A supplier of small automation kits sells its own servo drives and has the motors made under contract. Its customers build pick-and-place axes and small robots, and often bolt on a 60 mm gearbox. They need a compact 400 W AC servo motor with position feedback. It must fit the drives, cables and gearboxes they already own.

The contract maker winds and assembles small motors. Its winding needle is 1.2 mm across, and it has few people for joining loose wires by hand.

| Need | Target or limit |
|---|---|
| Output | 400 W at 3000 rpm, 5000 rpm at most; 1.27 Nm rated, 3.82 Nm peak |
| Drive | 220 V class, 310 V link; 2.6 A rated, 7.8 A peak |
| Rotor inertia, for the drive's tuning | 0.6 to 0.8 kg cm² |
| Shaft load | 196 N radial at mid-length, 68 N axial; 20,000 h at 3000 rpm |
| Flange | 60 mm square, four 5.5 mm holes on a 70 mm circle for M5 socket screws from behind, pilot 50 h7 x 3 |
| Shaft end | 14 h6, tip 30 mm from the mounting face, 5 mm key, M4 end thread; hubs push home against a shoulder at 3 mm |
| Length behind the mounting face | 90 mm at most |
| Mass | 1.4 kg at most |
| Cable plugs | power 2 x 3 and feedback 2 x 3 on top, auxiliary 2 x 5 on one side; at most 8 mm beyond the 60 mm square; hold a 50 N pull |
| Feedback | 20 bits a turn on RS-485 at 5 V, plus A, B and Z lines |
| Surroundings | 40 °C, bolted to a 250 mm square aluminium plate; IP40; gearbox oil at the flange |
| Volume | 20,000 a year |
| Price | US$70 ex works, feedback included |

**Design reasoning**

**What the numbers ask for**

1.27 Nm at 3000 rpm (314 rad/s) is 399 W. The drive allows 2.6 A, so the motor must give 0.49 Nm/A. The radial load acts 15 mm in front of the flange. Heat can leave only through the flange and the skin, since a fan has no place at this size and price.

**No housing: the stack is the frame**

A motor in a closed tube is the usual choice. A 3 mm wall all round shrinks the stack from 60 to 54 mm. Torque goes with diameter squared times length, so a 39 mm core becomes 39/0.81 = 48 mm and the body about 89 mm. That just fits the 90 mm limit, but it adds a bored housing to every motor. The price aim decides: the stack stays bare between two cast bells, with four long screws pulling them together.

The corners belong to the M5 mounting screws. Bells, stack and cover flange share a square with relieved corners, which leaves about 0.3 mm beside an 8.5 mm screw head. The tie screws sit in the lugs beside the corners. Each bell centres by a 58 mm spigot in three ring-shaped end sheets. Two spring pins at each end stop rotation and earth the stack. With the spigot as pivot, peak torque puts 3.82/(2 x 0.0319) = 60 N on each front pin.

**Twelve teeth, ten poles**

Twelve slots with eight poles would also take one coil per tooth, but its winding factor is 0.866 against 0.933 for ten poles. Ten poles also give 60 cogging steps a turn instead of 24. The magnets lie in two rows 3° apart, half of one 6° step, so the main ripple of one row opposes the other's.

The bore is 40 mm and the teeth are 5 mm wide. At 1.5 T a tooth carries 5 x 39 mm² x 1.5 T = 0.29 mWb. Four coils of 44 turns make a phase. At 2.6 A they give 1.5 x 5 x 176 x 0.966 x 0.29 mWb x 3.68 A = 1.36 Nm, before losses. With cold magnets I expect 0.60 Nm/A; at 5000 rpm that is 0.60 x 524/√3 = 182 V between lines, 257 V at the crest. A third more turns would pass the 310 V link.

The 0.5 mm wire lies in five nested layers, which leave a lane of 1.56 mm between neighbouring coils for the 1.2 mm needle. Liners of polyester film faced with aramid paper and two PPS end insulators keep copper off iron.

Twenty-four coil ends would mean much hand wiring. A ring-shaped board takes them all instead, makes the series links and star point on inner copper layers, and carries the power plug's three tails.

**A rotor that is heavy enough**

Two solid sintered cores carry the magnets. The rotor's own flux is steady, so laminations would add cost for little. Pressing forms the ribs that space the magnets, which bar stock would need milled.

At 5000 rpm a 5.3 g magnet pulls with 0.0053 x 0.0174 x 524² = 25 N. Ten of them put 40 N of hoop tension into 0.2 x 18.9 mm of glass wrap, about 11 MPa. The air gap over the wrap is 0.4 mm.

Magnets, cores, shaft and bearing rings reach only about 0.61 kg cm², too close to the lower limit of 0.6 for an estimate. A steel disc, 39 x 6 mm, adds 0.10. It sits inside the rear coil ends, so it costs little length, and it passes the 40 mm bore at assembly.

**Bearings and shaft**

The bearings' middles lie 7 and 64 mm behind the flange face. The front one takes 196 x 79/57 = 272 N and the rear one 76 N. A 6003 in front, rated 6.0 kN, lasts (6000/272)³ million turns, or 60,000 h. The rear 6000 also takes the 68 N thrust and 45 N from the wave washer. Its equivalent load is about 240 N, which gives some 40,000 h.

The rear bearing is clamped on both rings, so the encoder gap stays put. The front one floats against the washer as the motor warms. The C45 shaft sees 196 x 22 = 4,300 Nmm at the front bearing, 9 MPa on 17 mm. At peak torque the keyed end, taken as 11 mm round, sees 15 MPa of shear. Trebled for notches, both stay below C45's fatigue strength, over 100 MPa.

**Getting the heat out**

Hot copper loses about 3 x 2.6² x 1.67 Ω x 1.4 = 47 W. The current density is 13 A/mm², too much for an open winding, so the coils are potted in heat-conducting epoxy. A silicone pad, 54 x 41 mm and squeezed to 0.8 mm, joins the potting to the front bell. At 3 W/mK it costs 0.27 K/W.

**Oil in front, encoder behind**

An FKM lip seal faces outward in a turned cap inside the pilot. It runs on a 16 mm land whose front is the hub's shoulder. Cap and seal stand 0.5 mm behind that shoulder, so a hub never rubs. An O-ring lies behind the cap, and its screw holes are blind.

One count in 20 bits is 1.2 seconds of arc. I choose a reflective glass disc on a hub behind the rear bearing. Centring the track to 0.003 mm still leaves about 50 seconds of error at 12 mm radius, so each encoder stores an error table. The hub has no key; its zero is stored too. A moulded PBT spacer carries the board and shuts the disc in.

**Three plugs without loose leads**

The power plug's foot slides into a T-slot of the rear bell, and the stack shuts it in. The plug is potted to the stator, so it needs 0.25 mm of play in the casting, which sealant fills. Its earth strap has its own M3 screw.

A steel fork holds each cover plug from inside. The bell's deck traps the forks, so there are no plug screws. Flat flexes run to the encoder board, with slack to lift the cover.

**Making 20,000 a year**

Both bells and the cover are die-cast A380, machined at faces, seats, notches and holes. The T-slot opens along the draw, so the rear bell needs no slide; the cover needs one for each plug. The 78 toothed sheets come from a progressive die, 1.6 million a year. The packs are welded down each flat. Insulators and spacer are moulded; cap, encoder hub and inertia disc are turned. Bearings, seal, magnets, screws other than the ties, and plugs are bought.

**Order of assembly and service**

1. Weld the stack, insert liners and insulators, wind, solder on the link board with its plug, test at 1.5 kV and pot.
2. Shrink the cores on, bond the magnets, press the disc on, wrap, balance, magnetise and press the front bearing on.
3. Fit the rear bearing and its retainer to the rear bell, then the stator, the rotor and the front bell. Tighten the ties.
4. Fit the wave washer and the seal cap.
5. Clamp the encoder hub, bond the disc, fit the board and store the zero.
6. Connect the flexes and close the cover.

Four screws open the encoder. Changing the rear bearing means phasing it again. A potted winding cannot be repaired.

**Check against the brief**

- Rated torque: not shown yet. With magnets at 115 °C, after end effects and drag, a 37 mm core would give only 1.23 Nm at 2.6 A. The 39 mm core gives 1.23 x 39/37 = 1.30 Nm. My estimate may err by more than the 2% this leaves, so the torque is to be measured hot. If it falls short, the core needs more sheets; 9.8 mm of length are free, but the voltage rises.
- Peak torque: likewise open. At 7.8 A a 37 mm core would give 3.81 Nm when hot, 0.01 Nm too little; this one gives 3.81 x 39/37 = 4.0 Nm. My estimate may err by more than this 5% too, so the peak is also to be measured hot. A longer core would lift it too.
- Speed and link voltage: met without load, 257 V against 310 V. The winding's drop under load is still to be worked out from its inductance, before the turns are fixed.
- Inertia: met by calculation, about 0.71 kg cm² in a range of 0.6 to 0.8.
- Shaft load and life: met for fatigue, about 40,000 h at the weaker bearing against 20,000 h. The grease's life, at up to 122 °C by estimate, is to be worked out from its maker's curves and tested.
- Flange and shaft end: met. 60 mm square, four 5.5 mm holes on 70 mm, pilot 50 h7 x 3; shaft 14 h6, tip at 30 mm, 5 mm key, M4, shoulder at 3 mm.
- Length: met, 80.2 mm of 90 over the rear boss.
- Mass: met by estimate, about 1.25 kg of 1.4.
- Plugs: met on size, 6 mm of 8 at the power plug. The 50 N pull is to be tested. Fit to the buyer's cables and drives isn't shown; their plug types, pin assignment and protocol must be asked for.
- Feedback: lines provided; 20-bit performance to be tested.
- Heat: to be tested. I estimate up to 127 °C in the winding. Plain polyester liners and an FR4 link board, good for 130 °C (class B), would have only 3 K in hand. The laminated liners and the FR5 board are of class F, 155 °C, like the wire; both cost more. The encoder reaches 98 to 125 °C, and its parts are rated for 125 °C. At the upper end no margin is left, so unless it measures clearly cooler, the board's parts, sockets and plugs need a higher rating before release. The winding has no sensor of its own, so the drive's overload trip and the encoder's thermistor guard it.
- IP40 and oil: to be tested. The open plugs rule out a higher claim.
- Volume: the dies and moulds suit 20,000 a year; the line's output is to be tested.
- Price: not costed, so the US$70 stays open until parts and labour are summed. The bare stack, sintered cores, link board and screwless cover plugs serve it.

design.py (build123d, millimetres) builds the pieces and their assembly, and ends with product, the parts list, where each made piece names the folder of its shop programs. Part 1 of 2:

FILE: design.py
"""400 W AC servo motor with a 60 mm flange: twelve slots, ten poles, optical encoder."""

import math

from build123d import *


# Pieces are built about the shaft's axis as Z, with Y up and the flange face at z = 0.
FRAME, FLANGE_T, FLANGE_R = 60, 7.5, 5.2
MOUNT_PCD, MOUNT_HOLE = 70, 5.5  # servo flange 60: four M5 screws
SINK = 0.4  # the open holes in both flanges are countersunk from behind
PILOT_D, PILOT_H = 50, 3  # servo flange 60: pilot 50 h7
LUG, RELIEF_R, LUG_R = 20.2, 4.6, 2.5  # the corner reliefs clear M5 socket heads and their key
DRAFT, CORE_DRAFT, LEAD_IN, SLIP = 1, 3, 0.3, 0.03

# Stack
LAM, TOOTHED, END_LAMS = 0.5, 78, 3  # nominal counts: a pack is counted off to its height, within half a sheet
STACK_FRONT = -11
CORE_L = TOOTHED * LAM
CORE_FRONT = STACK_FRONT - END_LAMS * LAM
CORE_REAR = CORE_FRONT - CORE_L
CORE_MID = CORE_FRONT - CORE_L / 2
STACK_REAR = CORE_REAR - END_LAMS * LAM
SLOTS, BORE_D, SLOT_FLOOR, SLOT_MOUTH, SLOT_R = 12, 40, 26.7, 2, 0.6
TOOTH_W, TIP_ROOT, TIP_END = 5, 20.8, 20.1
SPIGOT_D, SPIGOT_H, ROOM_D, ROOM_DRAFT, ROOM_R = 58, 1.3, 56.2, 2, 0.8  # each bell centres in the end laminations
HALF_SLOT = 180 / SLOTS

# Screws and dowels in the lugs
LUG_OUT, LUG_SIDE = 27, 17
TIES = [(-LUG_OUT, LUG_SIDE), (-LUG_OUT, -LUG_SIDE), (LUG_SIDE, LUG_OUT), (LUG_SIDE, -LUG_OUT)]
COVER_SCREWS = [(x, y) for x in (-LUG_OUT, LUG_OUT) for y in (LUG_SIDE, -LUG_SIDE)]
DOWELS = [(-LUG_SIDE, LUG_OUT), (-LUG_SIDE, -LUG_OUT)]
TIE_M, TIE_L, TIE_HOLE, NOTCH_W, NOTCH_DEEP = 2.5, 54, 2.9, 6.4, 4.5
WASHER, LOCK_WASHER, EARTH_WASHER = (6, 2.7, 0.5), (5.1, 2.6, 0.6), (6.2, 3.1, 0.8)  # ISO 7089 and DIN 127 B: outside, bore, thickness
DOWEL_D, DOWEL_WALL, DOWEL_L, DOWEL_IN, DOWEL_SPRING = 2.5, 0.5, 8, 4, 0.06  # ISO 8752 spring pins, tight in bell and stack, which they earth

# Winding
WIRE, ENAMEL, WIRE_PITCH, ROW_0 = 0.5, 0.015, 0.55, 21.15
LAYER_ROWS = [range(1, 10), range(8, -1, -1), range(10), range(8, -1, -1), range(2, 9)]  # 44 turns, which leave a lane for a needle of 1.2
NEST = WIRE_PITCH * math.sin(math.radians(60))  # in the slot each layer lies in the grooves of the one below
LANE, CLIMB_OUT, CLIMB_IN = 1.5, 0.2, 0.1  # the needle's lane; how far the wire swings out where it climbs to the next layer
LINER_T, LINER_LIP, LINER_OUT = 0.2, 2.1, 2.3  # the cuffs give 2.5 of creepage from wire to iron
LINER_R = SLOT_R - LINER_T
CUFF_H, SADDLE_H, FENCE_H, FENCE_W, CUFF_PLAY = 2.5, 2.85, 5.8, 8.6, 0.05  # heights over the core
RING_ID, RING_T, RING_FOOT_D, FRONT_RING_H, REAR_RING_H = 53.4, 0.95, 55.6, 6.3, 8.05
GATE_U, DIMPLE_D, DIMPLE_DEEP = 23.7, 3, 0.6  # each insulator is gated in a dimple under one tooth, where the stub touches nothing
TAIL_U, TAIL_LEAN, END_V, END_H, TAIL_GROOVE, TAIL_HOLE = 20.6, 25, 3.2, 5.2, 0.6, 0.8  # both ends of a coil lie in grooves of its fence
LINK_OD, LINK_ID, LINK_T, TAB_W, TABS_AT = 52.8, 39.8, 1.6, 3, (0, 150, 270)  # the tabs fit the ring's notches one way only
LINK_Z = CORE_REAR - FENCE_H
FIRST_COIL, LEAD_PAD_R, LEAD_HOLE = 3, 24.9, 1.1  # phase U enters at the coil under the plug
LEAD_PADS = {phase: (2 * FIRST_COIL + k) * HALF_SLOT for k, phase in enumerate("WUV", -1)}
HEAT_PAD, HEAT_PAD_FITTED = (54, 41, 1), 0.8  # outside, bore, free thickness

# Rotor
POLES, STAGGER, CORE_D, MAGNET_T, MAGNET_EDGE, MAGNET_ARC = 10, 3, 30.8, 4, 3.5, 32
ROTOR_L = 38  # two solid rings, since the rotor's flux is steady
ROTOR_FRONT, ROTOR_REAR = CORE_MID + ROTOR_L / 2, CORE_MID - ROTOR_L / 2
MAGNET_L, RIB_W, RIB_H, WRAP_T = ROTOR_L / 2 - 0.1, 0.9, 0.5, 0.2
DISC_D, DISC_T, PRESS = 39, 6, 0.03
SHAFT_D, SHAFT_OUT, END_M, END_DEEP = 14, 30, 4, 15  # servo shaft 14 h6 x 30
KEY_W, KEY_DEEP, KEY_L = 5, 3, 20  # DIN 6885 AB, in a keyway that is open at the tip
KEYWAY_W = KEY_W - 0.03  # P9
LAND_D, LAND_REAR = 16, -1.5  # the seal's land: its front is the shoulder for a hub, and the bearing passes over it freely
SEAT_D, SEAT_REAR, COLLAR_D, NECK_D, SHAFT_REAR = 16, -58, 19.5, 13.5, -67.7
JOURNAL_FIT = 0.01  # m5
FRONT_BEARING, REAR_BEARING = (17, 35, 10, 23, 10), (10, 26, 8, 15.1, 7)  # 6003 and 6000: bore, outside, width, inner ring, balls
BALL_D, SHIELD_T = 4.76, 0.8
FRONT_BEARING_Z, REAR_BEARING_Z = -12, -68  # their rear faces

# Front bell and seal cap
FRONT_HUB_D, RECESS_D, RECESS_Z = 38.8, 46.5, 0.3
FRONT_WEB = CORE_FRONT + FRONT_RING_H + HEAT_PAD_FITTED
CAP_D, CAP_T, CAP_BOSS_D, CAP_SPIGOT, CAP_LIP_D, CAP_LIP_T = RECESS_D - 2 * SLIP, 1.8, 29, 0.9, 20, 0.7
CAP_FRONT = PILOT_H - 0.5  # cap and seal stand back from the shaft's shoulder
CAP_PCD, CAP_M, CAP_HOLE, CAP_SINK, CAP_SCREW_L, CAP_TAPPED = 41, 2, 2.4, 4.4, 5, 3.8  # blind, so that no oil gets past the seals
SEAL_D, SEAL_W = 24, 3
CORD, GLAND_W, GLAND_DEEP = 1, 1.25, 0.8  # both O-rings are squeezed by a fifth
WAVE_OD, WAVE_ID, WAVE_T, WAVE_H = 34.4, 29, 0.4, 1.6

# Rear bell
BELL_REAR = -62
REAR_WEB = REAR_BEARING_Z + REAR_BEARING[2] - 0.15  # the bearing stands proud by more than its width varies, so that the retainer clamps it
DECK_D, DECK_Z, REAR_HUB_D, REAR_HUB_Z, SHOULDER_D = 47, -64.5, 31, -69.3, 22
POST_PCD, POST_AT, EARTH_AT, EARTH_R, EARTH_HOLE = 37, 17, 60, 19.3, 4.5
RETAINER_PCD, RETAINER_AT, RETAINER_T, RETAINER_OD, LOBE_R = 33, 105, 2, 31, 2.8
RETAINER_M, RETAINER_HOLE, SPOT_D, SPOT_Z = 2, 2.4, 4.5, -64

# Cover
COVER_FLANGE, COVER_REAR, COVER_WALL, COVER_AF, COVER_D = 2.5, -79, 1.8, 52.4, 58
COVER_ROOT = BELL_REAR - COVER_FLANGE
GROOVES, GROOVE_PITCH, GROOVE_W, GROOVE_FLOOR, FIN_R, FIN_END = 4, 3.7, 1.8, 25.5, 0.6, 1.3
BOSS_D, BOSS_H, PAD_W, PAD_REAR, PAD_TOP, PAD_R = 23.5, 1.2, 21, -75.8, 27.7, 1
COVER_ID, COVER_PILOT_L = 46.4, 2.8
LEDGE, LEDGE_FRONT = 21.5, -65.1  # a flat behind each plug, on which its keeper lies

# Encoder
CODE_OD, CODE_ID, CODE_T, CODE_Z, CODE_PLAY = 26, 11.6, 1, -70.5, 0.2  # the disc has play to be centred by its track
HUB_SLEEVE_D, HUB_FLANGE_D, HUB_FLANGE_T, HUB_T, HUB_HOLE = 14, 22, 0.8, 3, 3.4
STEM_D, STEM_L, STEM_PLAY = 6, 4, 0.01  # the hub's stem enters a reamed bore in the shaft
CENTRE_M, CENTRE_L, CENTRE_DEEP, CENTRE_RIM = 3, 12, 10, 0.4
ENCODER_D, ENCODER_FLAT, ENCODER_Z, BOARD_T, POST_D, POST_HOLE = 42.4, 17.8, -73.4, 1, 4.6, 2.2  # the flats let both plugs and their flex pass
SPACER_WALL, SPACER_FRONT = 1.3, -67.8
PEG_PCD, PEG_AT, PEG_D, PEG_HOLE, PEG_BOSS_D = 35.2, 45, 1.5, 1.55, 2.8  # two pegs locate the board
SOCKET_R, SOCKET_L, SOCKET_H, SOCKET_PITCH = 12.2, 5.6, 2, 0.5  # ZIF sockets on the board's rear face
SOCKETS = {"Encoder": (6, 270), "Auxiliary": (10, 0)}  # ways, and the angle that the mouth faces
FLEX_T, FLEX_END, FLEX_IN, FLEX_OUT, FLEX_H, FLEX_FOLD = 0.15, 0.3, 3.5, 2, 0.7, 16.5

# Panel plugs: sizes along the row of pins, then along the shaft
PIN_PITCH, PIN_D, SHELL_T = 2.5, 0.8, 0.4
GASKET_T, PANEL_GASKET, PIN_IN = 1, 0.7, 1.2  # the foam free and fitted; the pins' depth in their body
POWER_X, POWER_Z, POWER_BASE, POWER_SHROUD = -3, -58.2, (17.4, 8.8, 1.8), (14.4, 7.2, 4.2)
TEE_W, TEE_NECK, TEE_TOP, TEE_END = 14.8, 11.4, 29, 0.1  # the power plug's foot, in a T-slot of the rear bell
TEE_PLAY = 0.25  # the plug is potted to the stator, so its foot and base slide in with this play, which sealant fills
TONGUE_W, TONGUE_IN, TAIL_IN = 17, 22.8, 0.5
WELL_DEEP, WELL_IN, WELL_SIDE = 0.35, 20.5, 0.5  # the rear bell's floor is sunk under the plug's foot, tongue and strap root, so that the bell seats on the stack alone
STRAP_T, STRAP_W, STRAP_EYE, STRAP_ROOT, BARREL_D, BARREL_L = 0.5, 2.4, 5.6, (3.2, 22.6), 4, 3.5
TOP_Z, TOP_BASE, TOP_SHELL = -69.6, (18.4, 10, 1, 1), (13, 7.3, 5.4)
SIDE_Z, SIDE_SEAT, SIDE_RECESS, SIDE_BASE, SIDE_SHELL = -71.4, 24.6, (19.8, 10.4), (19.2, 9.8, 0.6, 0.5), (18.2, 7.7, 6.6)
WINDOW, WINDOW_Z, STUB_PLAY, STUB_NECK, PLUG_INNER = (12, 5.8), -70.5, 0.2, 9.6, 19.8  # the cover's windows, at their inner ends
KEEPER_W, KEEPER_T, KEEPER_FRONT, KEEPER_REAR = 15, 0.5, -64.75, -74.5  # the deck keeps it from sliding out

# Labels
LABEL_T, NAMEPLATE, NAMEPLATE_Z, BARCODE, BARCODE_Z, WARNING, WARNING_X = 0.1, (32.4, 17.4, 1.5), -31.3, (24, 8, 0.8), -33.2, (8.4, 9, 1), -20.2

UP = (Align.CENTER, Align.CENTER, Align.MIN)
DOWN = (Align.CENTER, Align.CENTER, Align.MAX)


def level(z):
    return Plane.XY.offset(z)


def polar(r, angle):
    return r * math.cos(math.radians(angle)), r * math.sin(math.radians(angle))


def circle_of(d, count, first):
    return [polar(d / 2, first + k * 360 / count) for k in range(count)]


def lean(depth, angle):
    return abs(depth) * math.tan(math.radians(angle))


MOUNTS = circle_of(MOUNT_PCD, 4, 45)
CAP_SCREWS = circle_of(CAP_PCD, 3, 90)
RETAINER_SCREWS = circle_of(RETAINER_PCD, 3, RETAINER_AT)
POSTS = circle_of(POST_PCD, 3, POST_AT)
PEGS = circle_of(PEG_PCD, 2, PEG_AT)
LEADS = [polar(LEAD_PAD_R, angle) for angle in LEAD_PADS.values()]
EARTH = polar(EARTH_R, EARTH_AT)
TOP_PANEL = Plane((0, PAD_TOP, TOP_Z), (1, 0, 0), (0, 1, 0))
SIDE_PANEL = Plane((-SIDE_SEAT, 0, SIDE_Z), (0, 1, 0), (-1, 0, 0))
POWER_PANEL = Plane((POWER_X, FRAME / 2 + POWER_BASE[2], POWER_Z), (1, 0, 0), (0, 1, 0))
OVER = Rot(0, 180, 0)


def turned(points):
    """A solid of revolution about Z through (radius, z) points."""
    with BuildPart() as part:
        with BuildSketch(Plane.XZ):
            with BuildLine():
                Polyline(*points, close=True)
            make_face()
        revolve(axis=Axis.Z)
    return part.part


def bores(places, d, top, bottom):
    with BuildPart() as part:
        with BuildSketch(level(top)):
            with Locations(*places):
                Circle(d / 2)
        extrude(amount=bottom - top)
    return part.part


def body_outline():
    """The square with relieved corners that bells, stack and cover flange share."""
    with BuildSketch() as outline:
        Rectangle(FRAME, 2 * LUG)
        Rectangle(2 * LUG, FRAME)
        fillet([v for v in outline.vertices() if max(abs(v.X), abs(v.Y)) < LUG + 1], RELIEF_R)
        fillet([v for v in outline.vertices() if max(abs(v.X), abs(v.Y)) > FRAME / 2 - 0.01], LUG_R)
    return outline.sketch


def ledge(panel):
    """Where the flat behind a plug lies in its panel's plane: it leans with the draft of the cover's core."""
    return Pos(0, panel.origin.Z - WINDOW_Z, LEDGE - panel.origin.dot(panel.z_dir)) * Rot(-ROOM_DRAFT, 0, 0)


def window(panel):
    """A plug's opening, from its seat inward, with the draft of the slide that forms it."""
    _, shift, deep = ledge(panel).position
    with BuildPart() as part:
        with BuildSketch(panel):
            with Locations((0, shift)):
                RectangleRounded(*[size + 2 * lean(deep, CORE_DRAFT / 2) for size in WINDOW], 0.8)
        extrude(amount=deep - 0.5, taper=CORE_DRAFT / 2)
    return part.part


def bell_room(mouth, floor, hub_d=0):
    """The cored room for the coil ends."""
    way, slope = math.copysign(1, floor - mouth), lean(floor - mouth, ROOM_DRAFT)
    with BuildPart() as room:
        with BuildSketch(Plane.XZ) as half:
            with BuildLine():
                Polyline((hub_d / 2, mouth), (ROOM_D / 2, mouth), (ROOM_D / 2 - slope, floor), (hub_d / 2 + slope * bool(hub_d), floor), close=True)
            make_face()
            fillet([v for v in half.vertices() if way * (v.Y - floor) > -0.01 and v.X > 1], ROOM_R)
        revolve(axis=Axis.Z)
    return room.part


def sinks(places, d, face, way, rim=SINK):
    """Countersinks of 90 degrees that go from a face that way along Z."""
    with BuildPart() as part:
        with Locations(*places):
            add(turned([(0, face), (d / 2 + rim, face), (d / 2, face + way * rim), (0, face + way * rim)]))
    return part.part


def spigot(face, way):
    r, tip = (SPIGOT_D - 2 * SLIP) / 2, face + way * SPIGOT_H
    return turned([(0, face), (r, face), (r, tip - way * LEAD_IN), (r - LEAD_IN, tip), (0, tip)])


def front_bell_outside():
    with BuildPart() as part:
        with BuildSketch():
            RectangleRounded(FRAME, FRAME, FLANGE_R)
        extrude(amount=-FLANGE_T, taper=DRAFT)
        extrude(body_outline(), amount=STACK_FRONT, taper=DRAFT)
    return part.part


def make_front_bell():
    pilot, seat, tip, gland = PILOT_D / 2 - 0.005, FRONT_BEARING[1] / 2, STACK_FRONT - SPIGOT_H, RECESS_Z - GLAND_DEEP
    with BuildPart() as part:
        add(front_bell_outside())
        add(turned([(0, 0), (pilot, 0), (pilot, PILOT_H - 0.5), (pilot - 0.5, PILOT_H), (0, PILOT_H)]))
        add(spigot(STACK_FRONT, -1))
        add(bell_room(tip, FRONT_WEB, FRONT_HUB_D), mode=Mode.SUBTRACT)
        # Recess for the seal cap, gland for its O-ring, and the seat in which the front bearing floats
        add(turned([(0, PILOT_H), (RECESS_D / 2 + LEAD_IN, PILOT_H), (RECESS_D / 2, PILOT_H - LEAD_IN), (RECESS_D / 2, RECESS_Z), (seat + GLAND_W, RECESS_Z),
                    (seat + GLAND_W, gland), (seat + LEAD_IN, gland), (seat, gland - LEAD_IN), (seat, tip + 0.5), (seat + 0.5, tip), (0, tip)]), mode=Mode.SUBTRACT)
        with BuildSketch():
            for x, y in TIES:
                out = (math.copysign(NOTCH_W, x), 0) if abs(x) > abs(y) else (0, math.copysign(NOTCH_W, y))
                SlotCenterPoint((x + out[0], y + out[1]), (x, y), NOTCH_W)
        extrude(amount=-NOTCH_DEEP, mode=Mode.SUBTRACT)
        add(bores(TIES, TIE_HOLE, 0, STACK_FRONT), mode=Mode.SUBTRACT)
        add(bores(MOUNTS, MOUNT_HOLE, 0, -FLANGE_T), mode=Mode.SUBTRACT)
        add(sinks(MOUNTS, MOUNT_HOLE, -FLANGE_T, 1), mode=Mode.SUBTRACT)
        add(bores(CAP_SCREWS, CAP_M, RECESS_Z, RECESS_Z - CAP_TAPPED), mode=Mode.SUBTRACT)
        add(bores(CAP_SCREWS, 0.8 * CAP_M, RECESS_Z, RECESS_Z - CAP_TAPPED - 0.7), mode=Mode.SUBTRACT)
        add(bores(DOWELS, DOWEL_D, STACK_FRONT + DOWEL_IN + 0.5, STACK_FRONT), mode=Mode.SUBTRACT)
    return part.part


def make_seal_cap():
    """The step on its rear centres the wave washer."""
    r, seal, seat, top, floor = FRONT_BEARING[1] / 2 - SLIP, SEAL_D / 2, RECESS_Z - CAP_SPIGOT, RECESS_Z + CAP_T, CAP_FRONT - SEAL_W
    step, tip = WAVE_ID / 2 - LEAD_IN, floor - CAP_LIP_T
    with BuildPart() as part:
        add(turned([(CAP_LIP_D / 2, tip), (step, tip), (step, seat), (r - LEAD_IN, seat), (r, seat + LEAD_IN), (r, RECESS_Z), (CAP_D / 2 - LEAD_IN, RECESS_Z), (CAP_D / 2, RECESS_Z + LEAD_IN),
                    (CAP_D / 2, top - LEAD_IN), (CAP_D / 2 - LEAD_IN, top), (CAP_BOSS_D / 2, top), (CAP_BOSS_D / 2 - LEAD_IN, CAP_FRONT), (seal + LEAD_IN, CAP_FRONT), (seal, CAP_FRONT - 0.5),
                    (seal, floor), (CAP_LIP_D / 2, floor)]))
        add(bores(CAP_SCREWS, CAP_HOLE, top, RECESS_Z), mode=Mode.SUBTRACT)
        add(sinks(CAP_SCREWS, CAP_HOLE, top, -1, (CAP_SINK - CAP_HOLE) / 2), mode=Mode.SUBTRACT)
    return part.part


def rear_bell_outside():
    with BuildPart() as part:
        with BuildSketch(level(STACK_REAR)):
            add(body_outline())
        extrude(amount=BELL_REAR - STACK_REAR, taper=DRAFT)
    return part.part


def tee(end, play=0):
    """The T-slot for the power plug, open toward the stack; with play, the foot that slides into it."""
    mouth = STACK_REAR + SPIGOT_H + 0.5
    with BuildPart() as part:
        with BuildSketch(level(mouth)) as section:
            with Locations((POWER_X, TEE_TOP - play)):
                Rectangle(TEE_W - 2 * play, 5, align=(Align.CENTER, Align.MAX))
                Rectangle(TEE_NECK - 2 * play, 4)
            fillet(section.vertices(), 0.5)
        extrude(amount=end - mouth, taper=CORE_DRAFT / 2)
    return part.part


def power_plug_room():
    """The T-slot, and the well in the floor under the plug's tongue."""
    top, floor = REAR_WEB + 0.5, REAR_WEB - WELL_DEEP
    with BuildPart() as part:
        with BuildSketch(level(top)) as well:
            with Locations((0, WELL_IN)):
                Rectangle(TONGUE_W + 2 * WELL_SIDE, 10, align=(Align.CENTER, Align.MIN))
            Circle(LINK_OD / 2 + WELL_SIDE, mode=Mode.INTERSECT)
            fillet(well.vertices(), 0.8)
        extrude(amount=floor - top, taper=CORE_DRAFT)
        add(tee(floor))
    return part.part


def make_rear_bell():
    deck, hub, seat = DECK_D / 2 - SLIP, REAR_HUB_D / 2, REAR_BEARING[1] / 2
    with BuildPart() as part:
        add(rear_bell_outside())
        add(spigot(STACK_REAR, 1))
        # The deck centres the cover and carries the encoder
        add(turned([(0, BELL_REAR), (deck, BELL_REAR), (deck, DECK_Z + LEAD_IN), (deck - LEAD_IN, DECK_Z), (hub, DECK_Z), (hub, REAR_HUB_Z + LEAD_IN), (hub - LEAD_IN, REAR_HUB_Z), (0, REAR_HUB_Z)]))
        add(bell_room(STACK_REAR + SPIGOT_H, REAR_WEB), mode=Mode.SUBTRACT)
        add(turned([(0, REAR_WEB), (seat + LEAD_IN, REAR_WEB), (seat, REAR_WEB - LEAD_IN), (seat, REAR_BEARING_Z), (SHOULDER_D / 2, REAR_BEARING_Z), (SHOULDER_D / 2, REAR_HUB_Z), (0, REAR_HUB_Z)]), mode=Mode.SUBTRACT)
        add(power_plug_room(), mode=Mode.SUBTRACT)
        add(bores(sorted({*TIES, *COVER_SCREWS}), TIE_M, STACK_REAR, BELL_REAR), mode=Mode.SUBTRACT)
        add(bores(DOWELS, DOWEL_D, STACK_REAR, BELL_REAR), mode=Mode.SUBTRACT)
        for places, d in ((RETAINER_SCREWS, RETAINER_HOLE), (POSTS, 2), ([EARTH], EARTH_HOLE)):
            add(bores(places, d, REAR_WEB, DECK_Z), mode=Mode.SUBTRACT)
        add(bores(RETAINER_SCREWS, SPOT_D, SPOT_Z, REAR_HUB_Z), mode=Mode.SUBTRACT)
    return part.part


def rounded_end(side, size):
    """What a rounding takes off the cover's rear edge, where its side lies so far from the axis at the root."""
    edge = side - lean(COVER_REAR - COVER_ROOT, DRAFT)
    on_side, on_end = (edge + 0.1, COVER_REAR + 1.5 * size), (edge - size - 0.3, COVER_REAR - 0.1)
    with BuildSketch(Plane.XZ) as section:
        with BuildLine():
            Polyline(on_side, (edge + 1, COVER_REAR - 0.1), on_end)
            RadiusArc(on_end, on_side, -2.2 * size)
        make_face()
    return section.sketch


def cover_outside():
    with BuildPart() as part:
        with BuildSketch(level(COVER_ROOT)) as section:
            Circle(COVER_D / 2)
            Rectangle(COVER_AF, COVER_AF, mode=Mode.INTERSECT)
            # Four grooves on each slanted side leave the fins standing
            with PolarLocations(GROOVE_FLOOR + 3, 4, 45), GridLocations(0, GROOVE_PITCH, 1, GROOVES):
                Rectangle(6, GROOVE_W, mode=Mode.SUBTRACT)
            fillet(section.vertices(), FIN_R)
        extrude(amount=COVER_REAR - COVER_ROOT, taper=DRAFT)
        revolve(rounded_end(COVER_D / 2, FIN_END), Axis.Z, mode=Mode.SUBTRACT)
        for side in range(4):
            extrude(Rot(0, 0, 90 * side) * rounded_end(COVER_AF / 2, FIN_R), COVER_D / 2, both=True, mode=Mode.SUBTRACT)
        with BuildPart() as flange:
            with BuildSketch(level(BELL_REAR)):
                add(body_outline())
            extrude(amount=-COVER_FLANGE, taper=2 * DRAFT)
            fillet(flange.edges().group_by(Axis.Z)[0], 0.5)
        with BuildPart() as boss:
            with BuildSketch(level(COVER_REAR)):
                Circle(BOSS_D / 2)
            extrude(amount=-BOSS_H, taper=10)
            fillet(boss.edges().group_by(Axis.Z)[0], 0.8)
        fillet([e for e in part.edges().filter_by(GeomType.CIRCLE) if abs(e.radius - BOSS_D / 2) < 0.01], 0.5)
        # Pad for the encoder plug
        with BuildPart() as pad:
            with BuildSketch(level(COVER_ROOT)):
                with Locations((0, PAD_TOP - 1)):
                    Rectangle(PAD_W + 0.4, 4)
            extrude(amount=PAD_REAR - COVER_ROOT, taper=DRAFT)
            fillet(pad.edges().filter_by(Axis.Y).group_by(Axis.Z)[0], PAD_R)
            with Locations((0, PAD_TOP + 5, TOP_Z)):
                Box(FRAME, 10, FRAME, mode=Mode.SUBTRACT)
            fillet([e for e in pad.edges().group_by(Axis.Y)[-1] if e.center().Z < COVER_ROOT - 0.01], 0.3)
        # Countersinks of the two open holes
        add(sinks(DOWELS, DOWEL_D, COVER_ROOT, 1), mode=Mode.SUBTRACT)
    return part.part


def cover_room():
    floor = COVER_REAR + COVER_WALL
    with BuildPart() as room:
        with BuildSketch(level(BELL_REAR)):
            Circle(COVER_ID / 2)
        extrude(amount=floor - BELL_REAR, taper=ROOM_DRAFT)
        for panel in (TOP_PANEL, SIDE_PANEL):
            with Locations(panel.location * ledge(panel) * Pos(0, WINDOW_Z - LEDGE_FRONT)):
                Box(COVER_ID, COVER_ID, 5, align=(Align.CENTER, Align.MIN, Align.MIN), mode=Mode.SUBTRACT)
        fillet(room.edges().group_by(Axis.Z)[0], 1)
        with BuildSketch(level(floor)):
            Circle(BOSS_D / 2 - COVER_WALL)
        extrude(amount=-BOSS_H, taper=30)
    return room.part


def side_opening():
    with BuildPart() as part:
        with BuildSketch(SIDE_PANEL):
            RectangleRounded(*SIDE_RECESS, 0.5)
        extrude(amount=2, taper=-CORE_DRAFT)
        add(window(SIDE_PANEL))
    return part.part


def make_cover():
    seat, pilot = BELL_REAR - GLAND_DEEP, DECK_D / 2
    with BuildPart() as part:
        add(cover_outside())
        add([cover_room(), window(TOP_PANEL), side_opening()], mode=Mode.SUBTRACT)
        add(turned([(0, BELL_REAR), (pilot + GLAND_W, BELL_REAR), (pilot + GLAND_W, seat), (pilot + LEAD_IN, seat), (pilot, seat - LEAD_IN),
                    (pilot, BELL_REAR - COVER_PILOT_L), (0, BELL_REAR - COVER_PILOT_L)]), mode=Mode.SUBTRACT)
        add(bores(COVER_SCREWS, TIE_HOLE, BELL_REAR, COVER_ROOT), mode=Mode.SUBTRACT)
        add(bores(DOWELS, DOWEL_D, BELL_REAR, COVER_ROOT), mode=Mode.SUBTRACT)  # a punch reaches the rear dowels through these
    return part.part


def slot_side():
    """One flank of the slot that lies along X: from the bore past the tooth's tip and root to the slot's floor."""
    c, s = math.cos(math.radians(HALF_SLOT)), math.sin(math.radians(HALF_SLOT))
    floor = (SLOT_FLOOR - TOOTH_W / 2 * s) / c
    flank = [(u * c + TOOTH_W / 2 * s, u * s - TOOTH_W / 2 * c) for u in (TIP_ROOT, floor)]
    return [(BORE_D / 2 - 1, SLOT_MOUTH / 2), ((TIP_END - SLOT_MOUTH / 2 * s) / c, SLOT_MOUTH / 2), *flank]


def lamination_blank():
    with BuildSketch() as blank:
        add(body_outline())
        for places, d in ((TIES, TIE_HOLE), (DOWELS, DOWEL_D)):
            with Locations(*places):
                Circle(d / 2, mode=Mode.SUBTRACT)
    return blank.sketch


def slot_outline():
    with BuildSketch() as slot:
        with BuildLine():
            Polyline(*[(x, -y) for x, y in slot_side()], *slot_side()[::-1], close=True)
        make_face()
        fillet([v for v in slot.vertices() if abs(v.Y) > SLOT_MOUTH], SLOT_R)
    return slot.sketch


def make_stator_lamination():
    with BuildPart() as part:
        with BuildSketch():
            add(lamination_blank())
            Circle(BORE_D / 2, mode=Mode.SUBTRACT)
            with PolarLocations(0, SLOTS, HALF_SLOT):
                add(slot_outline(), mode=Mode.SUBTRACT)
        extrude(amount=LAM)
    return part.part


def make_end_lamination():
    with BuildPart() as part:
        with BuildSketch():
            add(lamination_blank())
            Circle(SPIGOT_D / 2, mode=Mode.SUBTRACT)
        extrude(amount=LAM)
    return part.part


def liner_line():
    """The liner's outer face: lip, flank, floor, flank, lip."""
    _, tip, root, floor = map(Vector, slot_side())
    side = [tuple(p)[:2] for p in (root + (tip - root).normalized() * LINER_LIP, root, floor)]
    return [(x, -y) for x, y in side] + side[::-1]


def make_slot_liner():
    with BuildPart() as part:
        with BuildSketch():
            with BuildLine() as outer:
                FilletPolyline(*liner_line(), radius=SLOT_R)
                offset(amount=LINER_T, side=Side.LEFT)
            make_face()
        extrude(amount=CORE_L / 2 + LINER_OUT, both=True)
    return part.part


def end_cap(ring_h, fence):
    """Caps one end of the teeth: a foot between the liners' cuffs, a saddle and a fence for each coil, and the outer ring."""
    r, thin = RING_ID / 2, lean(ring_h - CUFF_H, 0.5)
    with BuildSketch() as cuff:
        add(slot_outline())
        offset(amount=CUFF_PLAY)
        with Locations((BORE_D / 2, 0)):
            Rectangle(4, 2 * SLOT_MOUTH)
    with BuildPart() as tooth:
        with BuildSketch(Plane.YZ.offset(BORE_D / 2 + 0.5)) as saddle:
            Rectangle(TOOTH_W - 2 * CUFF_PLAY, SADDLE_H, align=(Align.CENTER, Align.MIN))
            fillet(saddle.vertices().group_by(Axis.Y)[-1], SADDLE_H - CUFF_H)
        extrude(amount=r - BORE_D / 2 - 0.2)
        with BuildSketch(level(CUFF_H)):
            with Locations((fence, 0)):
                Rectangle(2, FENCE_W, align=(Align.MAX, Align.CENTER))
            Circle(BORE_D / 2, mode=Mode.SUBTRACT)
        extrude(amount=FENCE_H - CUFF_H, taper=0.5)
    with BuildPart() as part:
        with BuildSketch():
            Circle(RING_FOOT_D / 2)
            Circle(BORE_D / 2, mode=Mode.SUBTRACT)
            with PolarLocations(0, SLOTS, HALF_SLOT):
                add(cuff.sketch, mode=Mode.SUBTRACT)
        extrude(amount=CUFF_H)
        add(turned([(r, CUFF_H), (r + RING_T, CUFF_H), (r + RING_T - thin, ring_h), (r + thin, ring_h)]))
        with PolarLocations(0, SLOTS):
            add(tooth.part)
        with BuildSketch():
            with Locations((GATE_U, 0)):
                Circle(DIMPLE_D / 2)
        extrude(amount=DIMPLE_DEEP, taper=15, mode=Mode.SUBTRACT)
    return part.part


def make_insulator():
    with BuildPart() as part:
        add(end_cap(FRONT_RING_H, ROW_0 - CLIMB_IN - WIRE / 2))
    return part.part


def make_terminal_insulator():
    """Its fences hold the coils' ends in grooves, and its ring guides the link board onto them. It faces the rear, so that X is mirrored."""
    with BuildPart() as part:
        add(end_cap(REAR_RING_H, ROW_0 - WIRE_PITCH / 2))
        with BuildSketch(level(CUFF_H)):
            with PolarLocations(0, SLOTS):
                with Locations(*[(TAIL_U + 0.2, -v) for _, v in COIL_ENDS]):
                    SlotCenterToCenter(0.4, TAIL_GROOVE)
        extrude(amount=FENCE_H - CUFF_H, mode=Mode.SUBTRACT)
        with BuildSketch(level(FENCE_H)):
            with Locations(*[Rot(0, 0, 180 - angle) * Pos(RING_ID / 2, 0) for angle in TABS_AT]):
                Rectangle(3, TAB_W + 0.1)
        extrude(amount=REAR_RING_H - FENCE_H, taper=-8, mode=Mode.SUBTRACT)
        with BuildSketch(level(FENCE_H + LINK_T - 0.1)):
            with Locations((-POWER_X, RING_ID / 2)):
                Rectangle(TEE_NECK, 5)
        extrude(amount=REAR_RING_H - FENCE_H, taper=-8, mode=Mode.SUBTRACT)
    return part.part


def coil_side(layer):
    return TOOTH_W / 2 + LINER_T + WIRE_PITCH / 2 + layer * NEST


def coil_legs():
    """The straight runs of one coil in winding order, as (radial, sideways, layer)."""
    turns = [(ROW_0 + (row + layer % 2 / 2) * WIRE_PITCH, layer) for layer, rows in enumerate(LAYER_ROWS) for row in rows]
    return [(ROW_0, -coil_side(0), 0), *[(u, way * coil_side(layer), layer) for u, layer in turns for way in (1, -1)]][:-1]


COIL_ENDS = [(TAIL_U, -coil_side(0)), (TAIL_U, END_V)]
COIL_TAIL = CORE_L / 2 + FENCE_H + LINK_T  # both ends are trimmed flush with the link board


def coil_bends():
    """The wire from its start to its end: (straight run, turn about the wire, bend, radius, sideways step in the bend).

    It steps to the next row and climbs to the next layer at the front end."""
    legs, half, first = coil_legs(), CORE_L / 2, SADDLE_H + WIRE_PITCH / 2
    tight, (across, along) = first - LINER_OUT, polar(1, TAIL_LEAN)
    slant = (ROW_0 - TAIL_U - 2 * tight * (1 - across)) / along
    here = half + LINER_OUT - 0.1
    bends = [(COIL_TAIL - here - 2 * tight * along - slant * across, 0, TAIL_LEAN, tight, 0), (slant, 180, TAIL_LEAN, tight, 0)]
    for k, ((u0, v0, a), (u1, v1, b)) in enumerate(zip(legs, legs[1:])):
        row = (u0 + u1) / 2 if a == b else max(u0, u1) + CLIMB_OUT if b % 2 else min(u0, u1) - CLIMB_IN
        layer = a if a % 2 and u1 < u0 else b
        r = tight + layer * NEST
        top = half + first + layer * (NEST if k % 2 else WIRE_PITCH) - r
        bends += [(here + top, 0 if k else -90, 90, r, u0 - row), (abs(v1 - v0) - 2 * r, 0, 90, r, row - u1)]
        here = top
    inward, aside = legs[-1][0] - TAIL_U, legs[-1][1] - END_V
    return bends + [(here + half + END_H - tight, math.degrees(math.atan2(inward, aside)), 90, tight, 0), (math.hypot(inward, aside) - tight - WIRE, 180, 90, WIRE, 0),
                    (COIL_TAIL - half - END_H - WIRE, 0, 0, 0, 0)]


def coil_tails():
    """Where the start and the end of each coil pass the link board."""
    return [[polar(math.hypot(u, v), k * 360 / SLOTS + math.degrees(math.atan2(v, u))) for u, v in COIL_ENDS] for k in range(SLOTS)]


def coil_path():
    here, ahead, toward = Vector(*COIL_ENDS[0], -COIL_TAIL), Vector(0, 0, 1), Vector(1, 0, 0)
    with BuildLine() as wire:
        for run, turn, angle, radius, step in coil_bends():
            here = Line(here, here + ahead * run) @ 1
            if angle:
                toward = toward.rotate(Axis((0, 0, 0), ahead), turn)
                axis = Axis((0, 0, 0), ahead.cross(toward))
                bend = [here + (toward - toward.rotate(axis, angle * t)) * radius + axis.direction * step * t for t in (0, 0.25, 0.5, 0.75, 1)]
                tangents = ahead, ahead.rotate(axis, angle)
                here = (Spline(*bend, tangents=tangents) if abs(step) > 0.01 else ThreePointArc(*bend[::2])) @ 1
                ahead, toward = tangents[1], toward.rotate(axis, angle)
    return wire.wire()


def make_coil():
    with BuildPart() as part:
        with BuildSketch(Plane((*COIL_ENDS[0], -COIL_TAIL), z_dir=(0, 0, 1))):
            Circle(WIRE / 2 + ENAMEL)
        sweep(path=coil_path())
    return part.part


def link_outline():
    with BuildSketch() as outline:
        Circle(LINK_OD / 2)
        with Locations(*[Rot(0, 0, angle) * Pos(RING_ID / 2 + RING_T - 0.1, 0) for angle in TABS_AT]):
            Rectangle(3, TAB_W, align=(Align.MAX, Align.CENTER))
    return outline.sketch


def make_link_board():
    with BuildPart() as part:
        with BuildSketch():
            add(link_outline())
            Circle(LINK_ID / 2, mode=Mode.SUBTRACT)
            with Locations(*[xy for pair in coil_tails() for xy in pair]):
                Circle(TAIL_HOLE / 2, mode=Mode.SUBTRACT)
            with Locations(*LEADS):
                Circle(LEAD_HOLE / 2, mode=Mode.SUBTRACT)
        extrude(amount=LINK_T)
    return part.part


def tongue_outline():
    """The part of the power plug that lies on the link board."""
    with BuildSketch() as outline:
        with Locations((0, TONGUE_IN)):
            Rectangle(TONGUE_W, 6, align=(Align.CENTER, Align.MIN))
        Circle(LINK_OD / 2 - 0.2, mode=Mode.INTERSECT)
        with Locations((POWER_X, TONGUE_IN)):
            Rectangle(TEE_NECK - 0.8, TEE_TOP - TONGUE_IN - 0.5, align=(Align.CENTER, Align.MIN))
    return outline.sketch


def make_potting():
    """It parts the two coils of each slot, covers the link board and ends flat for the heat pad. It also fills the coils themselves"""
    face, front, board, rear = CORE_FRONT + FRONT_RING_H, CORE_FRONT + FENCE_H, LINK_Z - LINK_T, CORE_REAR - REAR_RING_H
    r, floor = RING_ID / 2, SLOT_FLOOR - LINER_T
    waist = [(TIP_END, LANE / 2), (TIP_ROOT + 2, LANE / 2), (floor, LANE / 2 + lean(floor - TIP_ROOT - 2, HALF_SLOT - 1))]
    with BuildPart() as part:
        with BuildSketch(level(front)):
            with PolarLocations(0, SLOTS, HALF_SLOT):
                Polygon(*[(x, -y) for x, y in waist], *waist[::-1], align=None)
        extrude(amount=LINK_Z - front)
        add(turned([(BORE_D / 2, front), (r, front), (r, face), (BORE_D / 2, face)]))
        add(turned([(TIP_ROOT + 1, LINK_Z + 0.3), (r, LINK_Z + 0.3), (r, rear), (LINK_ID / 2, rear), (LINK_ID / 2, LINK_Z - 0.1), (TIP_ROOT + 1, LINK_Z - 0.1)]))
        for outline, top, deep in ((link_outline(), LINK_Z, LINK_T), (tongue_outline(), board, 2)):
            with BuildSketch(level(top)):
                add(outline)
            extrude(amount=-deep, mode=Mode.SUBTRACT)
    return part.part


def make_heat_pad():
    return make_ring(*HEAT_PAD)


def shaft_steps():
    """Diameter, front and rear end of each step, and its lead-in: at the front if positive, else at the rear."""
    bearing = REAR_BEARING_Z + REAR_BEARING[2]
    return [(SHAFT_D - 0.005, SHAFT_OUT, PILOT_H, 0.5), (LAND_D, PILOT_H, LAND_REAR, LEAD_IN), (FRONT_BEARING[0] + JOURNAL_FIT, LAND_REAR, FRONT_BEARING_Z, LEAD_IN),
            (COLLAR_D, FRONT_BEARING_Z, ROTOR_FRONT, 0), (SEAT_D + PRESS, ROTOR_FRONT, SEAT_REAR, -0.4), (NECK_D, SEAT_REAR, bearing, 0), (REAR_BEARING[0] + JOURNAL_FIT, bearing, SHAFT_REAR, -LEAD_IN)]


def shaft_profile(steps):
    """From the tip to the rear end."""
    points = []
    for d, front, rear, lead in steps:
        points += [(d / 2 - lead, front), (d / 2, front - lead)] if lead > 0 else [(d / 2, front)]
        points += [(d / 2, rear - lead), (d / 2 + lead, rear)] if lead < 0 else [(d / 2, rear)]
    return points


KEYWAY = (SHAFT_OUT - (KEY_L - KEY_W) / 2, KEY_L + KEY_W, SHAFT_D / 2 - KEY_DEEP)  # middle, length, floor
KEY_PLANE = Plane((0, KEYWAY[2], KEYWAY[0]), (0, 0, 1), (0, 1, 0))


def make_shaft():
    with BuildPart() as part:
        add(turned([(0, SHAFT_OUT), *shaft_profile(shaft_steps()), (0, SHAFT_REAR)]))
        with BuildSketch(KEY_PLANE):
            SlotOverall(KEYWAY[1], KEYWAY_W)
        extrude(amount=KEY_W, mode=Mode.SUBTRACT)
        # Each end has a centre and a thread; the rear one lies behind the bore for the encoder hub
        for mouth, m, core, deep, end, way in ((END_M, END_M, 3.3, END_DEEP, SHAFT_OUT, -1), (STEM_D, CENTRE_M, 2.5, CENTRE_DEEP, SHAFT_REAR, 1)):
            add(turned([(0, end), (mouth / 2 + CENTRE_RIM, end), (m / 2, end + way * lean((mouth - m) / 2 + CENTRE_RIM, 60)), (m / 2, end + way * deep), (core / 2, end + way * deep),
                        (core / 2, end + way * (deep + 2)), (0, end + way * (deep + 2 + 0.3 * core))]), mode=Mode.SUBTRACT)
        add(bores([(0, 0)], STEM_D, SHAFT_REAR + STEM_L + 0.3, SHAFT_REAR), mode=Mode.SUBTRACT)
    return part.part


def make_key():
    """Where its keyway runs out past the shaft's tip, the key ends square."""
    with BuildPart() as part:
        with BuildSketch():
            SlotOverall(KEY_L + KEY_W, KEY_W)
            with Locations((KEY_L / 2, 0)):
                Rectangle(KEY_W, KEY_W, mode=Mode.SUBTRACT)
        extrude(amount=KEY_W)
        chamfer(part.edges().filter_by(Plane.XY), 0.2)
    return part.part


def rotor_outline():
    """The ribs space the magnets."""
    with BuildSketch() as outline:
        Circle(CORE_D / 2)
        with PolarLocations(CORE_D / 2, POLES, 180 / POLES):
            RectangleRounded(2 * RIB_H, RIB_W, 0.25)
    return outline.sketch


def make_rotor_core():
    with BuildPart() as part:
        with BuildSketch():
            add(rotor_outline())
        extrude(amount=ROTOR_L / 4, both=True)
        Hole(SEAT_D / 2)
        chamfer([e for e in part.edges().filter_by(GeomType.CIRCLE) if abs(e.radius - SEAT_D / 2) < 0.01], LEAD_IN)
    return part.part


def make_magnet():
    r, half = CORE_D / 2 + 0.02, MAGNET_ARC / 2
    with BuildPart() as part:
        with BuildSketch():
            with BuildLine():
                ThreePointArc(polar(r, -half), (r, 0), polar(r, half))
                Line(polar(r, half), polar(r + MAGNET_EDGE, half))
                ThreePointArc(polar(r + MAGNET_EDGE, half), (CORE_D / 2 + MAGNET_T, 0), polar(r + MAGNET_EDGE, -half))
                Line(polar(r + MAGNET_EDGE, -half), polar(r, -half))
            make_face()
        extrude(amount=MAGNET_L / 2, both=True)
    return part.part


def make_ring(outside, inside, height):
    with BuildPart() as part:
        with BuildSketch():
            Circle(outside / 2)
            Circle(inside / 2, mode=Mode.SUBTRACT)
        extrude(amount=height)
    return part.part


def make_magnet_wrap():
    return make_ring(CORE_D + 2 * (MAGNET_T + WRAP_T), CORE_D + 2 * MAGNET_T, ROTOR_L)


def make_inertia_disc():
    r, bore, c = DISC_D / 2, SEAT_D / 2, LEAD_IN
    with BuildPart() as part:
        add(turned([(bore, 0), (r - c, 0), (r, c), (r, DISC_T - c), (r - c, DISC_T), (bore + c, DISC_T), (bore, DISC_T - c)]))
    return part.part


def make_inner_ring(bearing):
    bore, outside, width, ring, balls = bearing
    with BuildPart() as part:
        add(make_ring(ring, bore, width))
        with Locations((0, 0, width / 2)), PolarLocations((bore + outside) / 4, balls):
            Sphere(BALL_D / 2)
    return part.part


def make_outer_ring(bearing):
    """With its race and both shields."""
    bore, outside, width, ring, _ = bearing
    with BuildPart() as part:
        add(make_ring(outside, ring + 0.6, width))
        chamfer(part.edges().filter_by(GeomType.CIRCLE).group_by(SortBy.RADIUS)[-1], 0.3)
        with Locations((0, 0, width / 2)):
            Cylinder((outside + bore - ring) / 2, width - 2 * SHIELD_T, mode=Mode.SUBTRACT)
            Torus((bore + outside) / 4, BALL_D / 2 + 0.02, mode=Mode.SUBTRACT)
    return part.part


def make_wave_washer():
    """Three waves, 2.5 high when free: 45 N in a gap of 1.4, which the stack and the other sizes vary by 0.35."""
    swing = (WAVE_H - WAVE_T) / 2
    rims = [Edge.make_spline([Vector(*polar(d / 2, a), swing * math.cos(math.radians(3 * a)) - WAVE_T / 2) for a in range(0, 360, 10)], periodic=True) for d in (WAVE_ID, WAVE_OD)]
    with BuildPart() as part:
        add(Solid.extrude(Face.make_surface_from_curves(*rims), (0, 0, WAVE_T)))
    return part.part


def make_o_ring(bore):
    with BuildPart() as part:
        Torus((bore + CORD) / 2, CORD / 2)
    return part.part


def make_lip_seal():
    """Its open side, z = 0, faces the machine's oil."""
    r, lip = SEAL_D / 2, LAND_D / 2 - 0.1
    return turned([(r - 0.3, SEAL_W), (r, SEAL_W - 0.4), (r, 0), (r - 1.2, 0), (r - 1.2, SEAL_W - 1.2), (lip + 1.6, SEAL_W - 1.2), (lip + 1.6, 0.6), (lip + 0.5, 0.6), (lip, 1.2), (lip + 0.8, SEAL_W - 1), (lip + 0.8, SEAL_W)])


def retainer_outline():
    with BuildSketch() as outline:
        Circle(RETAINER_OD / 2)
        with PolarLocations(RETAINER_PCD / 2 - LOBE_R, 3, RETAINER_AT):
            SlotCenterToCenter(2 * LOBE_R, 2 * LOBE_R)
        fillet([v for v in outline.vertices() if abs(math.hypot(v.X, v.Y) - RETAINER_OD / 2) < 0.01 and abs(v.Y) > 0.01], 1)
    return outline.sketch


def make_bearing_retainer():
    with BuildPart() as part:
        with BuildSketch():
            add(retainer_outline())
            Circle(SHOULDER_D / 2, mode=Mode.SUBTRACT)
            with Locations(*RETAINER_SCREWS):
                Circle(RETAINER_M / 2, mode=Mode.SUBTRACT)
        extrude(amount=RETAINER_T)
    return part.part


def make_encoder_hub():
    """Its stem centres it in the shaft, and its solid middle clamps the rear bearing's inner ring."""
    stem, pilot, tip, end, flange = (STEM_D - STEM_PLAY) / 2, (CODE_ID - CODE_PLAY) / 2, REAR_BEARING_Z + STEM_L, REAR_BEARING_Z - HUB_T, CODE_Z + HUB_FLANGE_T
    return turned([(HUB_HOLE / 2, tip), (stem - LEAD_IN, tip), (stem, tip - LEAD_IN), (stem, REAR_BEARING_Z), (HUB_SLEEVE_D / 2, REAR_BEARING_Z), (HUB_SLEEVE_D / 2, flange), (HUB_FLANGE_D / 2, flange),
                   (HUB_FLANGE_D / 2, CODE_Z), (pilot, CODE_Z), (pilot, end + LEAD_IN), (pilot - LEAD_IN, end), (HUB_HOLE / 2, end)])


def make_encoder_spacer():
    """A ring from the rear bell's hub to the board, which shuts the code disc in."""
    r, slope = REAR_HUB_D / 2, lean(SPACER_FRONT - ENCODER_Z, 0.5)
    with BuildPart() as part:
        add(turned([(r, ENCODER_Z), (r + SPACER_WALL, ENCODER_Z), (r + SPACER_WALL - slope, SPACER_FRONT), (r + LEAD_IN, SPACER_FRONT), (r + slope, SPACER_FRONT - LEAD_IN)]))
        for places, d, end, taper, mode in ((POSTS, POST_D, DECK_Z, 0.5, Mode.ADD), (POSTS, POST_HOLE, DECK_Z, -0.5, Mode.SUBTRACT),
                                            (PEGS, PEG_BOSS_D, ENCODER_Z + 1.5, 0.5, Mode.ADD), (PEGS, PEG_D, ENCODER_Z - BOARD_T, 3, Mode.ADD)):
            with BuildSketch(level(ENCODER_Z)):
                with Locations(*places):
                    Circle(d / 2)
            extrude(amount=end - ENCODER_Z, taper=taper, mode=mode)
    return part.part


def encoder_outline(inset=0):
    with BuildSketch() as outline:
        Circle(ENCODER_D / 2 - inset)
        with Locations((inset - ENCODER_FLAT, ENCODER_FLAT - inset)):
            Rectangle(ENCODER_D, ENCODER_D, align=(Align.MIN, Align.MAX), mode=Mode.INTERSECT)
    return outline.sketch


def make_encoder_board():
    with BuildPart() as part:
        with BuildSketch():
            add(encoder_outline())
            for places, d in ((POSTS, POST_HOLE), (PEGS, PEG_HOLE)):
                with Locations(*places):
                    Circle(d / 2, mode=Mode.SUBTRACT)
        extrude(amount=BOARD_T)
    return part.part


def make_harness_plug(ways):
    """The stiffened end of a flat flex; its number of ways keys it to its socket."""
    with BuildPart() as part:
        with Locations((FLEX_OUT, 0, FLEX_H)):
            Box(FLEX_IN + FLEX_OUT, (ways + 1) * SOCKET_PITCH, FLEX_END, align=(Align.MAX, Align.CENTER, Align.CENTER))
    return part.part


def make_socket(ways):
    """Its mouth lies at x = 0, and its flap is shut."""
    with BuildPart() as part:
        Box(SOCKET_L, ways * SOCKET_PITCH + 3.1, SOCKET_H, align=(Align.MAX, Align.CENTER, Align.MIN))
        add(make_harness_plug(ways), mode=Mode.SUBTRACT)
    return part.part


def pin_grid(per_row):
    return [((k - (per_row - 1) / 2) * PIN_PITCH, row * PIN_PITCH / 2) for row in (-1, 1) for k in range(per_row)]

def cover_plug_body(base, panel, per_row):
    """A base plate, and a stub through the window with a groove at each end for the keeper; the seat is z = 0."""
    _, shift, deep = ledge(panel).position
    with BuildPart() as part:
        with BuildSketch(level(PANEL_GASKET)):
            RectangleRounded(*base[:2], base[3])
        extrude(amount=base[2])
        with BuildSketch(level(PANEL_GASKET)):
            with Locations((0, shift)):
                RectangleRounded(*[size - 2 * STUB_PLAY for size in WINDOW], 0.8)
        extrude(amount=deep + PLUG_INNER - LEDGE - PANEL_GASKET)
        with Locations(ledge(panel)), Locations(*[(way * (STUB_NECK + 3) / 2, 0, -KEEPER_T) for way in (1, -1)]):
            Box(3, 2 * WINDOW[1], KEEPER_T + 0.4, align=UP, mode=Mode.SUBTRACT)
        add(bores(pin_grid(per_row), PIN_D, PANEL_GASKET + base[2], PANEL_GASKET + base[2] - PIN_IN), mode=Mode.SUBTRACT)
    return part.part


def keeper_outline():
    """A fork with blunt prongs, bevelled inside at their tips; y runs to the rear from the window's middle."""
    half, gap, back, tip = KEEPER_W / 2, STUB_NECK / 2 + 0.1, WINDOW_Z - KEEPER_FRONT, WINDOW_Z - KEEPER_REAR
    side = [(half, back), (half, tip), (gap + 1, tip), (gap, tip - 1), (gap, STUB_PLAY - WINDOW[1] / 2 - 0.1)]
    with BuildSketch() as outline:
        Polygon(*side, *[(-x, y) for x, y in side[::-1]], align=None)
        fillet(outline.vertices(), 0.4)
    return outline.sketch


def make_plug_keeper():
    with BuildPart() as part:
        with BuildSketch():
            add(keeper_outline())
        extrude(amount=KEEPER_T)
    return part.part


def make_earth_lug():
    """The power plug's earth contact ends in this strap, whose tapped barrel enters the rear bell's web."""
    with BuildPart() as part:
        with BuildSketch(level(REAR_WEB)):
            with Locations(EARTH):
                Circle(STRAP_EYE / 2)
            with Locations((Vector(EARTH) + Vector(STRAP_ROOT)) / 2):
                SlotCenterToCenter(math.dist(EARTH, STRAP_ROOT), STRAP_W, rotation=math.degrees(math.atan2(EARTH[1] - STRAP_ROOT[1], EARTH[0] - STRAP_ROOT[0])))
        extrude(amount=STRAP_T)
        add(bores([EARTH], BARREL_D, REAR_WEB, REAR_WEB - BARREL_L))
        add(bores([EARTH], 3, REAR_WEB + STRAP_T, REAR_WEB - BARREL_L), mode=Mode.SUBTRACT)
    return part.part


def make_power_plug_body():
    """The base is bedded on the rear bell, the foot lies in its T-slot and the tongue on the link board."""
    length, width, height = POWER_SHROUD
    middle, board = (STACK_REAR + BELL_REAR) / 2, LINK_Z - LINK_T
    with BuildPart() as part:
        with BuildSketch(POWER_PANEL):
            with Locations((0, POWER_Z - middle)):
                RectangleRounded(*POWER_BASE[:2], 0.3)
        extrude(amount=TEE_PLAY - POWER_BASE[2])
        with BuildPart():
            add(tee(REAR_WEB + TEE_END, TEE_PLAY))
            with Locations((POWER_X, RING_FOOT_D / 2 + 0.05, middle)):
                Box(TEE_W, 3, POWER_BASE[1], align=(Align.CENTER, Align.MIN, Align.CENTER), mode=Mode.INTERSECT)
            # The foot clears the terminal insulator's rim
            add(bores([(0, 0)], RING_FOOT_D + 2 * TEE_PLAY, STACK_REAR, CORE_REAR - CUFF_H - TEE_PLAY), mode=Mode.SUBTRACT)
        with BuildSketch(level(board)):
            add(tongue_outline())
        extrude(amount=REAR_WEB + TEE_END - board)
        with BuildSketch(POWER_PANEL):
            RectangleRounded(length, width, 0.3)
            Rectangle(length - 1.8, width - 1.8, mode=Mode.SUBTRACT)
        extrude(amount=height)
        with Locations(POWER_PANEL):
            # Keyway in the rear wall
            with Locations((0, width / 2, 0.6)):
                Box(4, 2, height, align=UP, mode=Mode.SUBTRACT)
            add(bores(pin_grid(3), PIN_D, 0, -PIN_IN), mode=Mode.SUBTRACT)
        add([bores(LEADS, PIN_D, board, board - TAIL_IN), make_earth_lug()], mode=Mode.SUBTRACT)
    return part.part


def make_power_plug_tail():
    """It ends flush with the link board's face toward the coils."""
    with BuildPart() as part:
        Cylinder(PIN_D / 2, LINK_T + TAIL_IN, align=DOWN)
        chamfer(part.edges().sort_by(Axis.Z)[-1], 0.2)
    return part.part


def make_encoder_plug_body():
    with BuildPart() as part:
        add(cover_plug_body(TOP_BASE, TOP_PANEL, 3))
        # The shell is crimped on this rim
        with BuildSketch(level(PANEL_GASKET + TOP_BASE[2])):
            RectangleRounded(TOP_SHELL[0] - 2 * SHELL_T, TOP_SHELL[1] - 2 * SHELL_T, 0.4)
            Rectangle(TOP_SHELL[0] - 2.4, TOP_SHELL[1] - 2.4, mode=Mode.SUBTRACT)
        extrude(amount=1.5)
    return part.part


def make_auxiliary_plug_body():
    length, width, height = SIDE_SHELL[0] - 2 * SHELL_T, SIDE_SHELL[1] - 2 * SHELL_T, SIDE_SHELL[2]
    with BuildPart() as part:
        add(cover_plug_body(SIDE_BASE, SIDE_PANEL, 5))
        # A liner inside the shell, with a key in each corner
        with BuildSketch(level(PANEL_GASKET + SIDE_BASE[2])):
            RectangleRounded(length, width, 0.4)
            Rectangle(length - 3, width - 0.8, mode=Mode.SUBTRACT)
            Rectangle(length - 0.8, width - 3.6, mode=Mode.SUBTRACT)
        extrude(amount=height - 0.3)
    return part.part


def plug_shell(size, lance, notches):
    """Folded steel shell with two lances on its rear face and a latch nose at each end, each cut free at its foot."""
    length, width, height = size
    with BuildPart() as part:
        with BuildSketch():
            RectangleRounded(length, width, 0.4 + SHELL_T)
            RectangleRounded(length - 2 * SHELL_T, width - 2 * SHELL_T, 0.4, mode=Mode.SUBTRACT)
        extrude(amount=height)
        for x in (-0.28 * length, 0.28 * length):
            with Locations((x, width / 2, height - 3.5)):
                Box(1.7, 2 * SHELL_T, 1.4, mode=Mode.SUBTRACT)
            with BuildSketch(Plane.YZ.offset(x)):
                Polygon((width / 2 - SHELL_T, height - 2.8), (width / 2, height - 3.9), (width / 2 + lance, height - 3.8), (width / 2 + lance, height - 3), (width / 2, height - 1.4), align=None)
            extrude(amount=0.6, both=True)
        with Locations((length / 2, 0, height - 3.2), (-length / 2, 0, height - 3.2)):
            Box(2 * SHELL_T, 2, 0.4, mode=Mode.SUBTRACT)
        with BuildSketch(Plane.XZ):
            Polygon((length / 2, height - 3), (length / 2 + 0.8, height - 2.8), (length / 2 + 0.8, height - 2.2), (length / 2, height - 0.6), align=None)
            mirror(about=Plane.YZ)
        extrude(amount=0.8, both=True)
        # Notches in the rim of the front face
        with Locations(*[(k * 0.32 * length, -width / 2, height) for k in notches]):
            Box(0.6, 2 * SHELL_T + 0.01, 0.6, mode=Mode.SUBTRACT)
    return part.part


def make_encoder_plug_shell():
    length, width, height = TOP_SHELL
    with BuildPart() as part:
        add(plug_shell(TOP_SHELL, 0.3, (-1, 1)))
        # An ear stands on the rim at each corner
        with BuildSketch(level(height)):
            RectangleRounded(length, width, 0.4 + SHELL_T)
            RectangleRounded(length - 2 * SHELL_T, width - 2 * SHELL_T, 0.4, mode=Mode.SUBTRACT)
            Rectangle(length - 2.6, width, mode=Mode.SUBTRACT)
            Rectangle(length, width - 1.6, mode=Mode.SUBTRACT)
        extrude(amount=0.3)
    return part.part


def make_auxiliary_plug_shell():
    return plug_shell(SIDE_SHELL, 0.8, (-1, 0, 1))


def make_pin(height):
    with BuildPart() as part:
        with Locations((0, 0, -PIN_IN)):
            Cylinder(PIN_D / 2, height + PIN_IN, align=UP)
        chamfer(part.edges().sort_by(Axis.Z)[-1], 0.2)
    return part.part


def make_panel_gasket(base, panel):
    with BuildPart() as part:
        with BuildSketch():
            RectangleRounded(*base[:2], base[3])
            with Locations((0, ledge(panel).position.Y)):
                RectangleRounded(*WINDOW, 0.8, mode=Mode.SUBTRACT)
        extrude(amount=GASKET_T)
    return part.part


def make_label(size):
    with BuildPart() as part:
        with BuildSketch():
            RectangleRounded(*size)
        extrude(amount=LABEL_T)
    return part.part


PAN_HEADS = {2: (4, 1.6), 2.5: (5, 2.1), 3: (5.6, 2.4)}  # ISO 7045: across, high


def cross(d, top, deep):
    """The recess in a head of that diameter."""
    with BuildPart() as part:
        for plane in (Plane.XZ, Plane.YZ):
            with BuildSketch(plane):
                Polygon((-0.27 * d, top), (-0.08 * d, top - deep), (0.08 * d, top - deep), (0.27 * d, top), align=None)
            extrude(amount=0.06 * d, both=True)
    return part.part


def make_pan_screw(m, length):
    d, k = PAN_HEADS[m]
    with BuildPart() as part:
        with BuildSketch(Plane.XZ):
            with BuildLine():
                Polyline((0.29 * d, k), (0, k), (0, -length), (0.38 * m, -length), (m / 2, 0.12 * m - length), (m / 2, 0), (d / 2, 0), (d / 2, 0.45 * k))
                RadiusArc((d / 2, 0.45 * k), (0.29 * d, k), -0.4 * d)
            make_face()
        revolve(axis=Axis.Z)
        add(cross(d, k, 0.7 * k), mode=Mode.SUBTRACT)
    return part.part


def make_cap_screw():
    """ISO 7046, countersunk; its head's top is z = 0."""
    r, rim = CAP_M / 2, 0.3
    with BuildPart() as part:
        add(turned([(0, 0), (CAP_SINK / 2 - rim, 0), (CAP_SINK / 2 - rim, -rim), (r, r - CAP_SINK / 2), (r, 0.25 - CAP_SCREW_L), (r - 0.25, -CAP_SCREW_L), (0, -CAP_SCREW_L)]))
        add(cross(CAP_SINK - 2 * rim, 0, 1), mode=Mode.SUBTRACT)
    return part.part
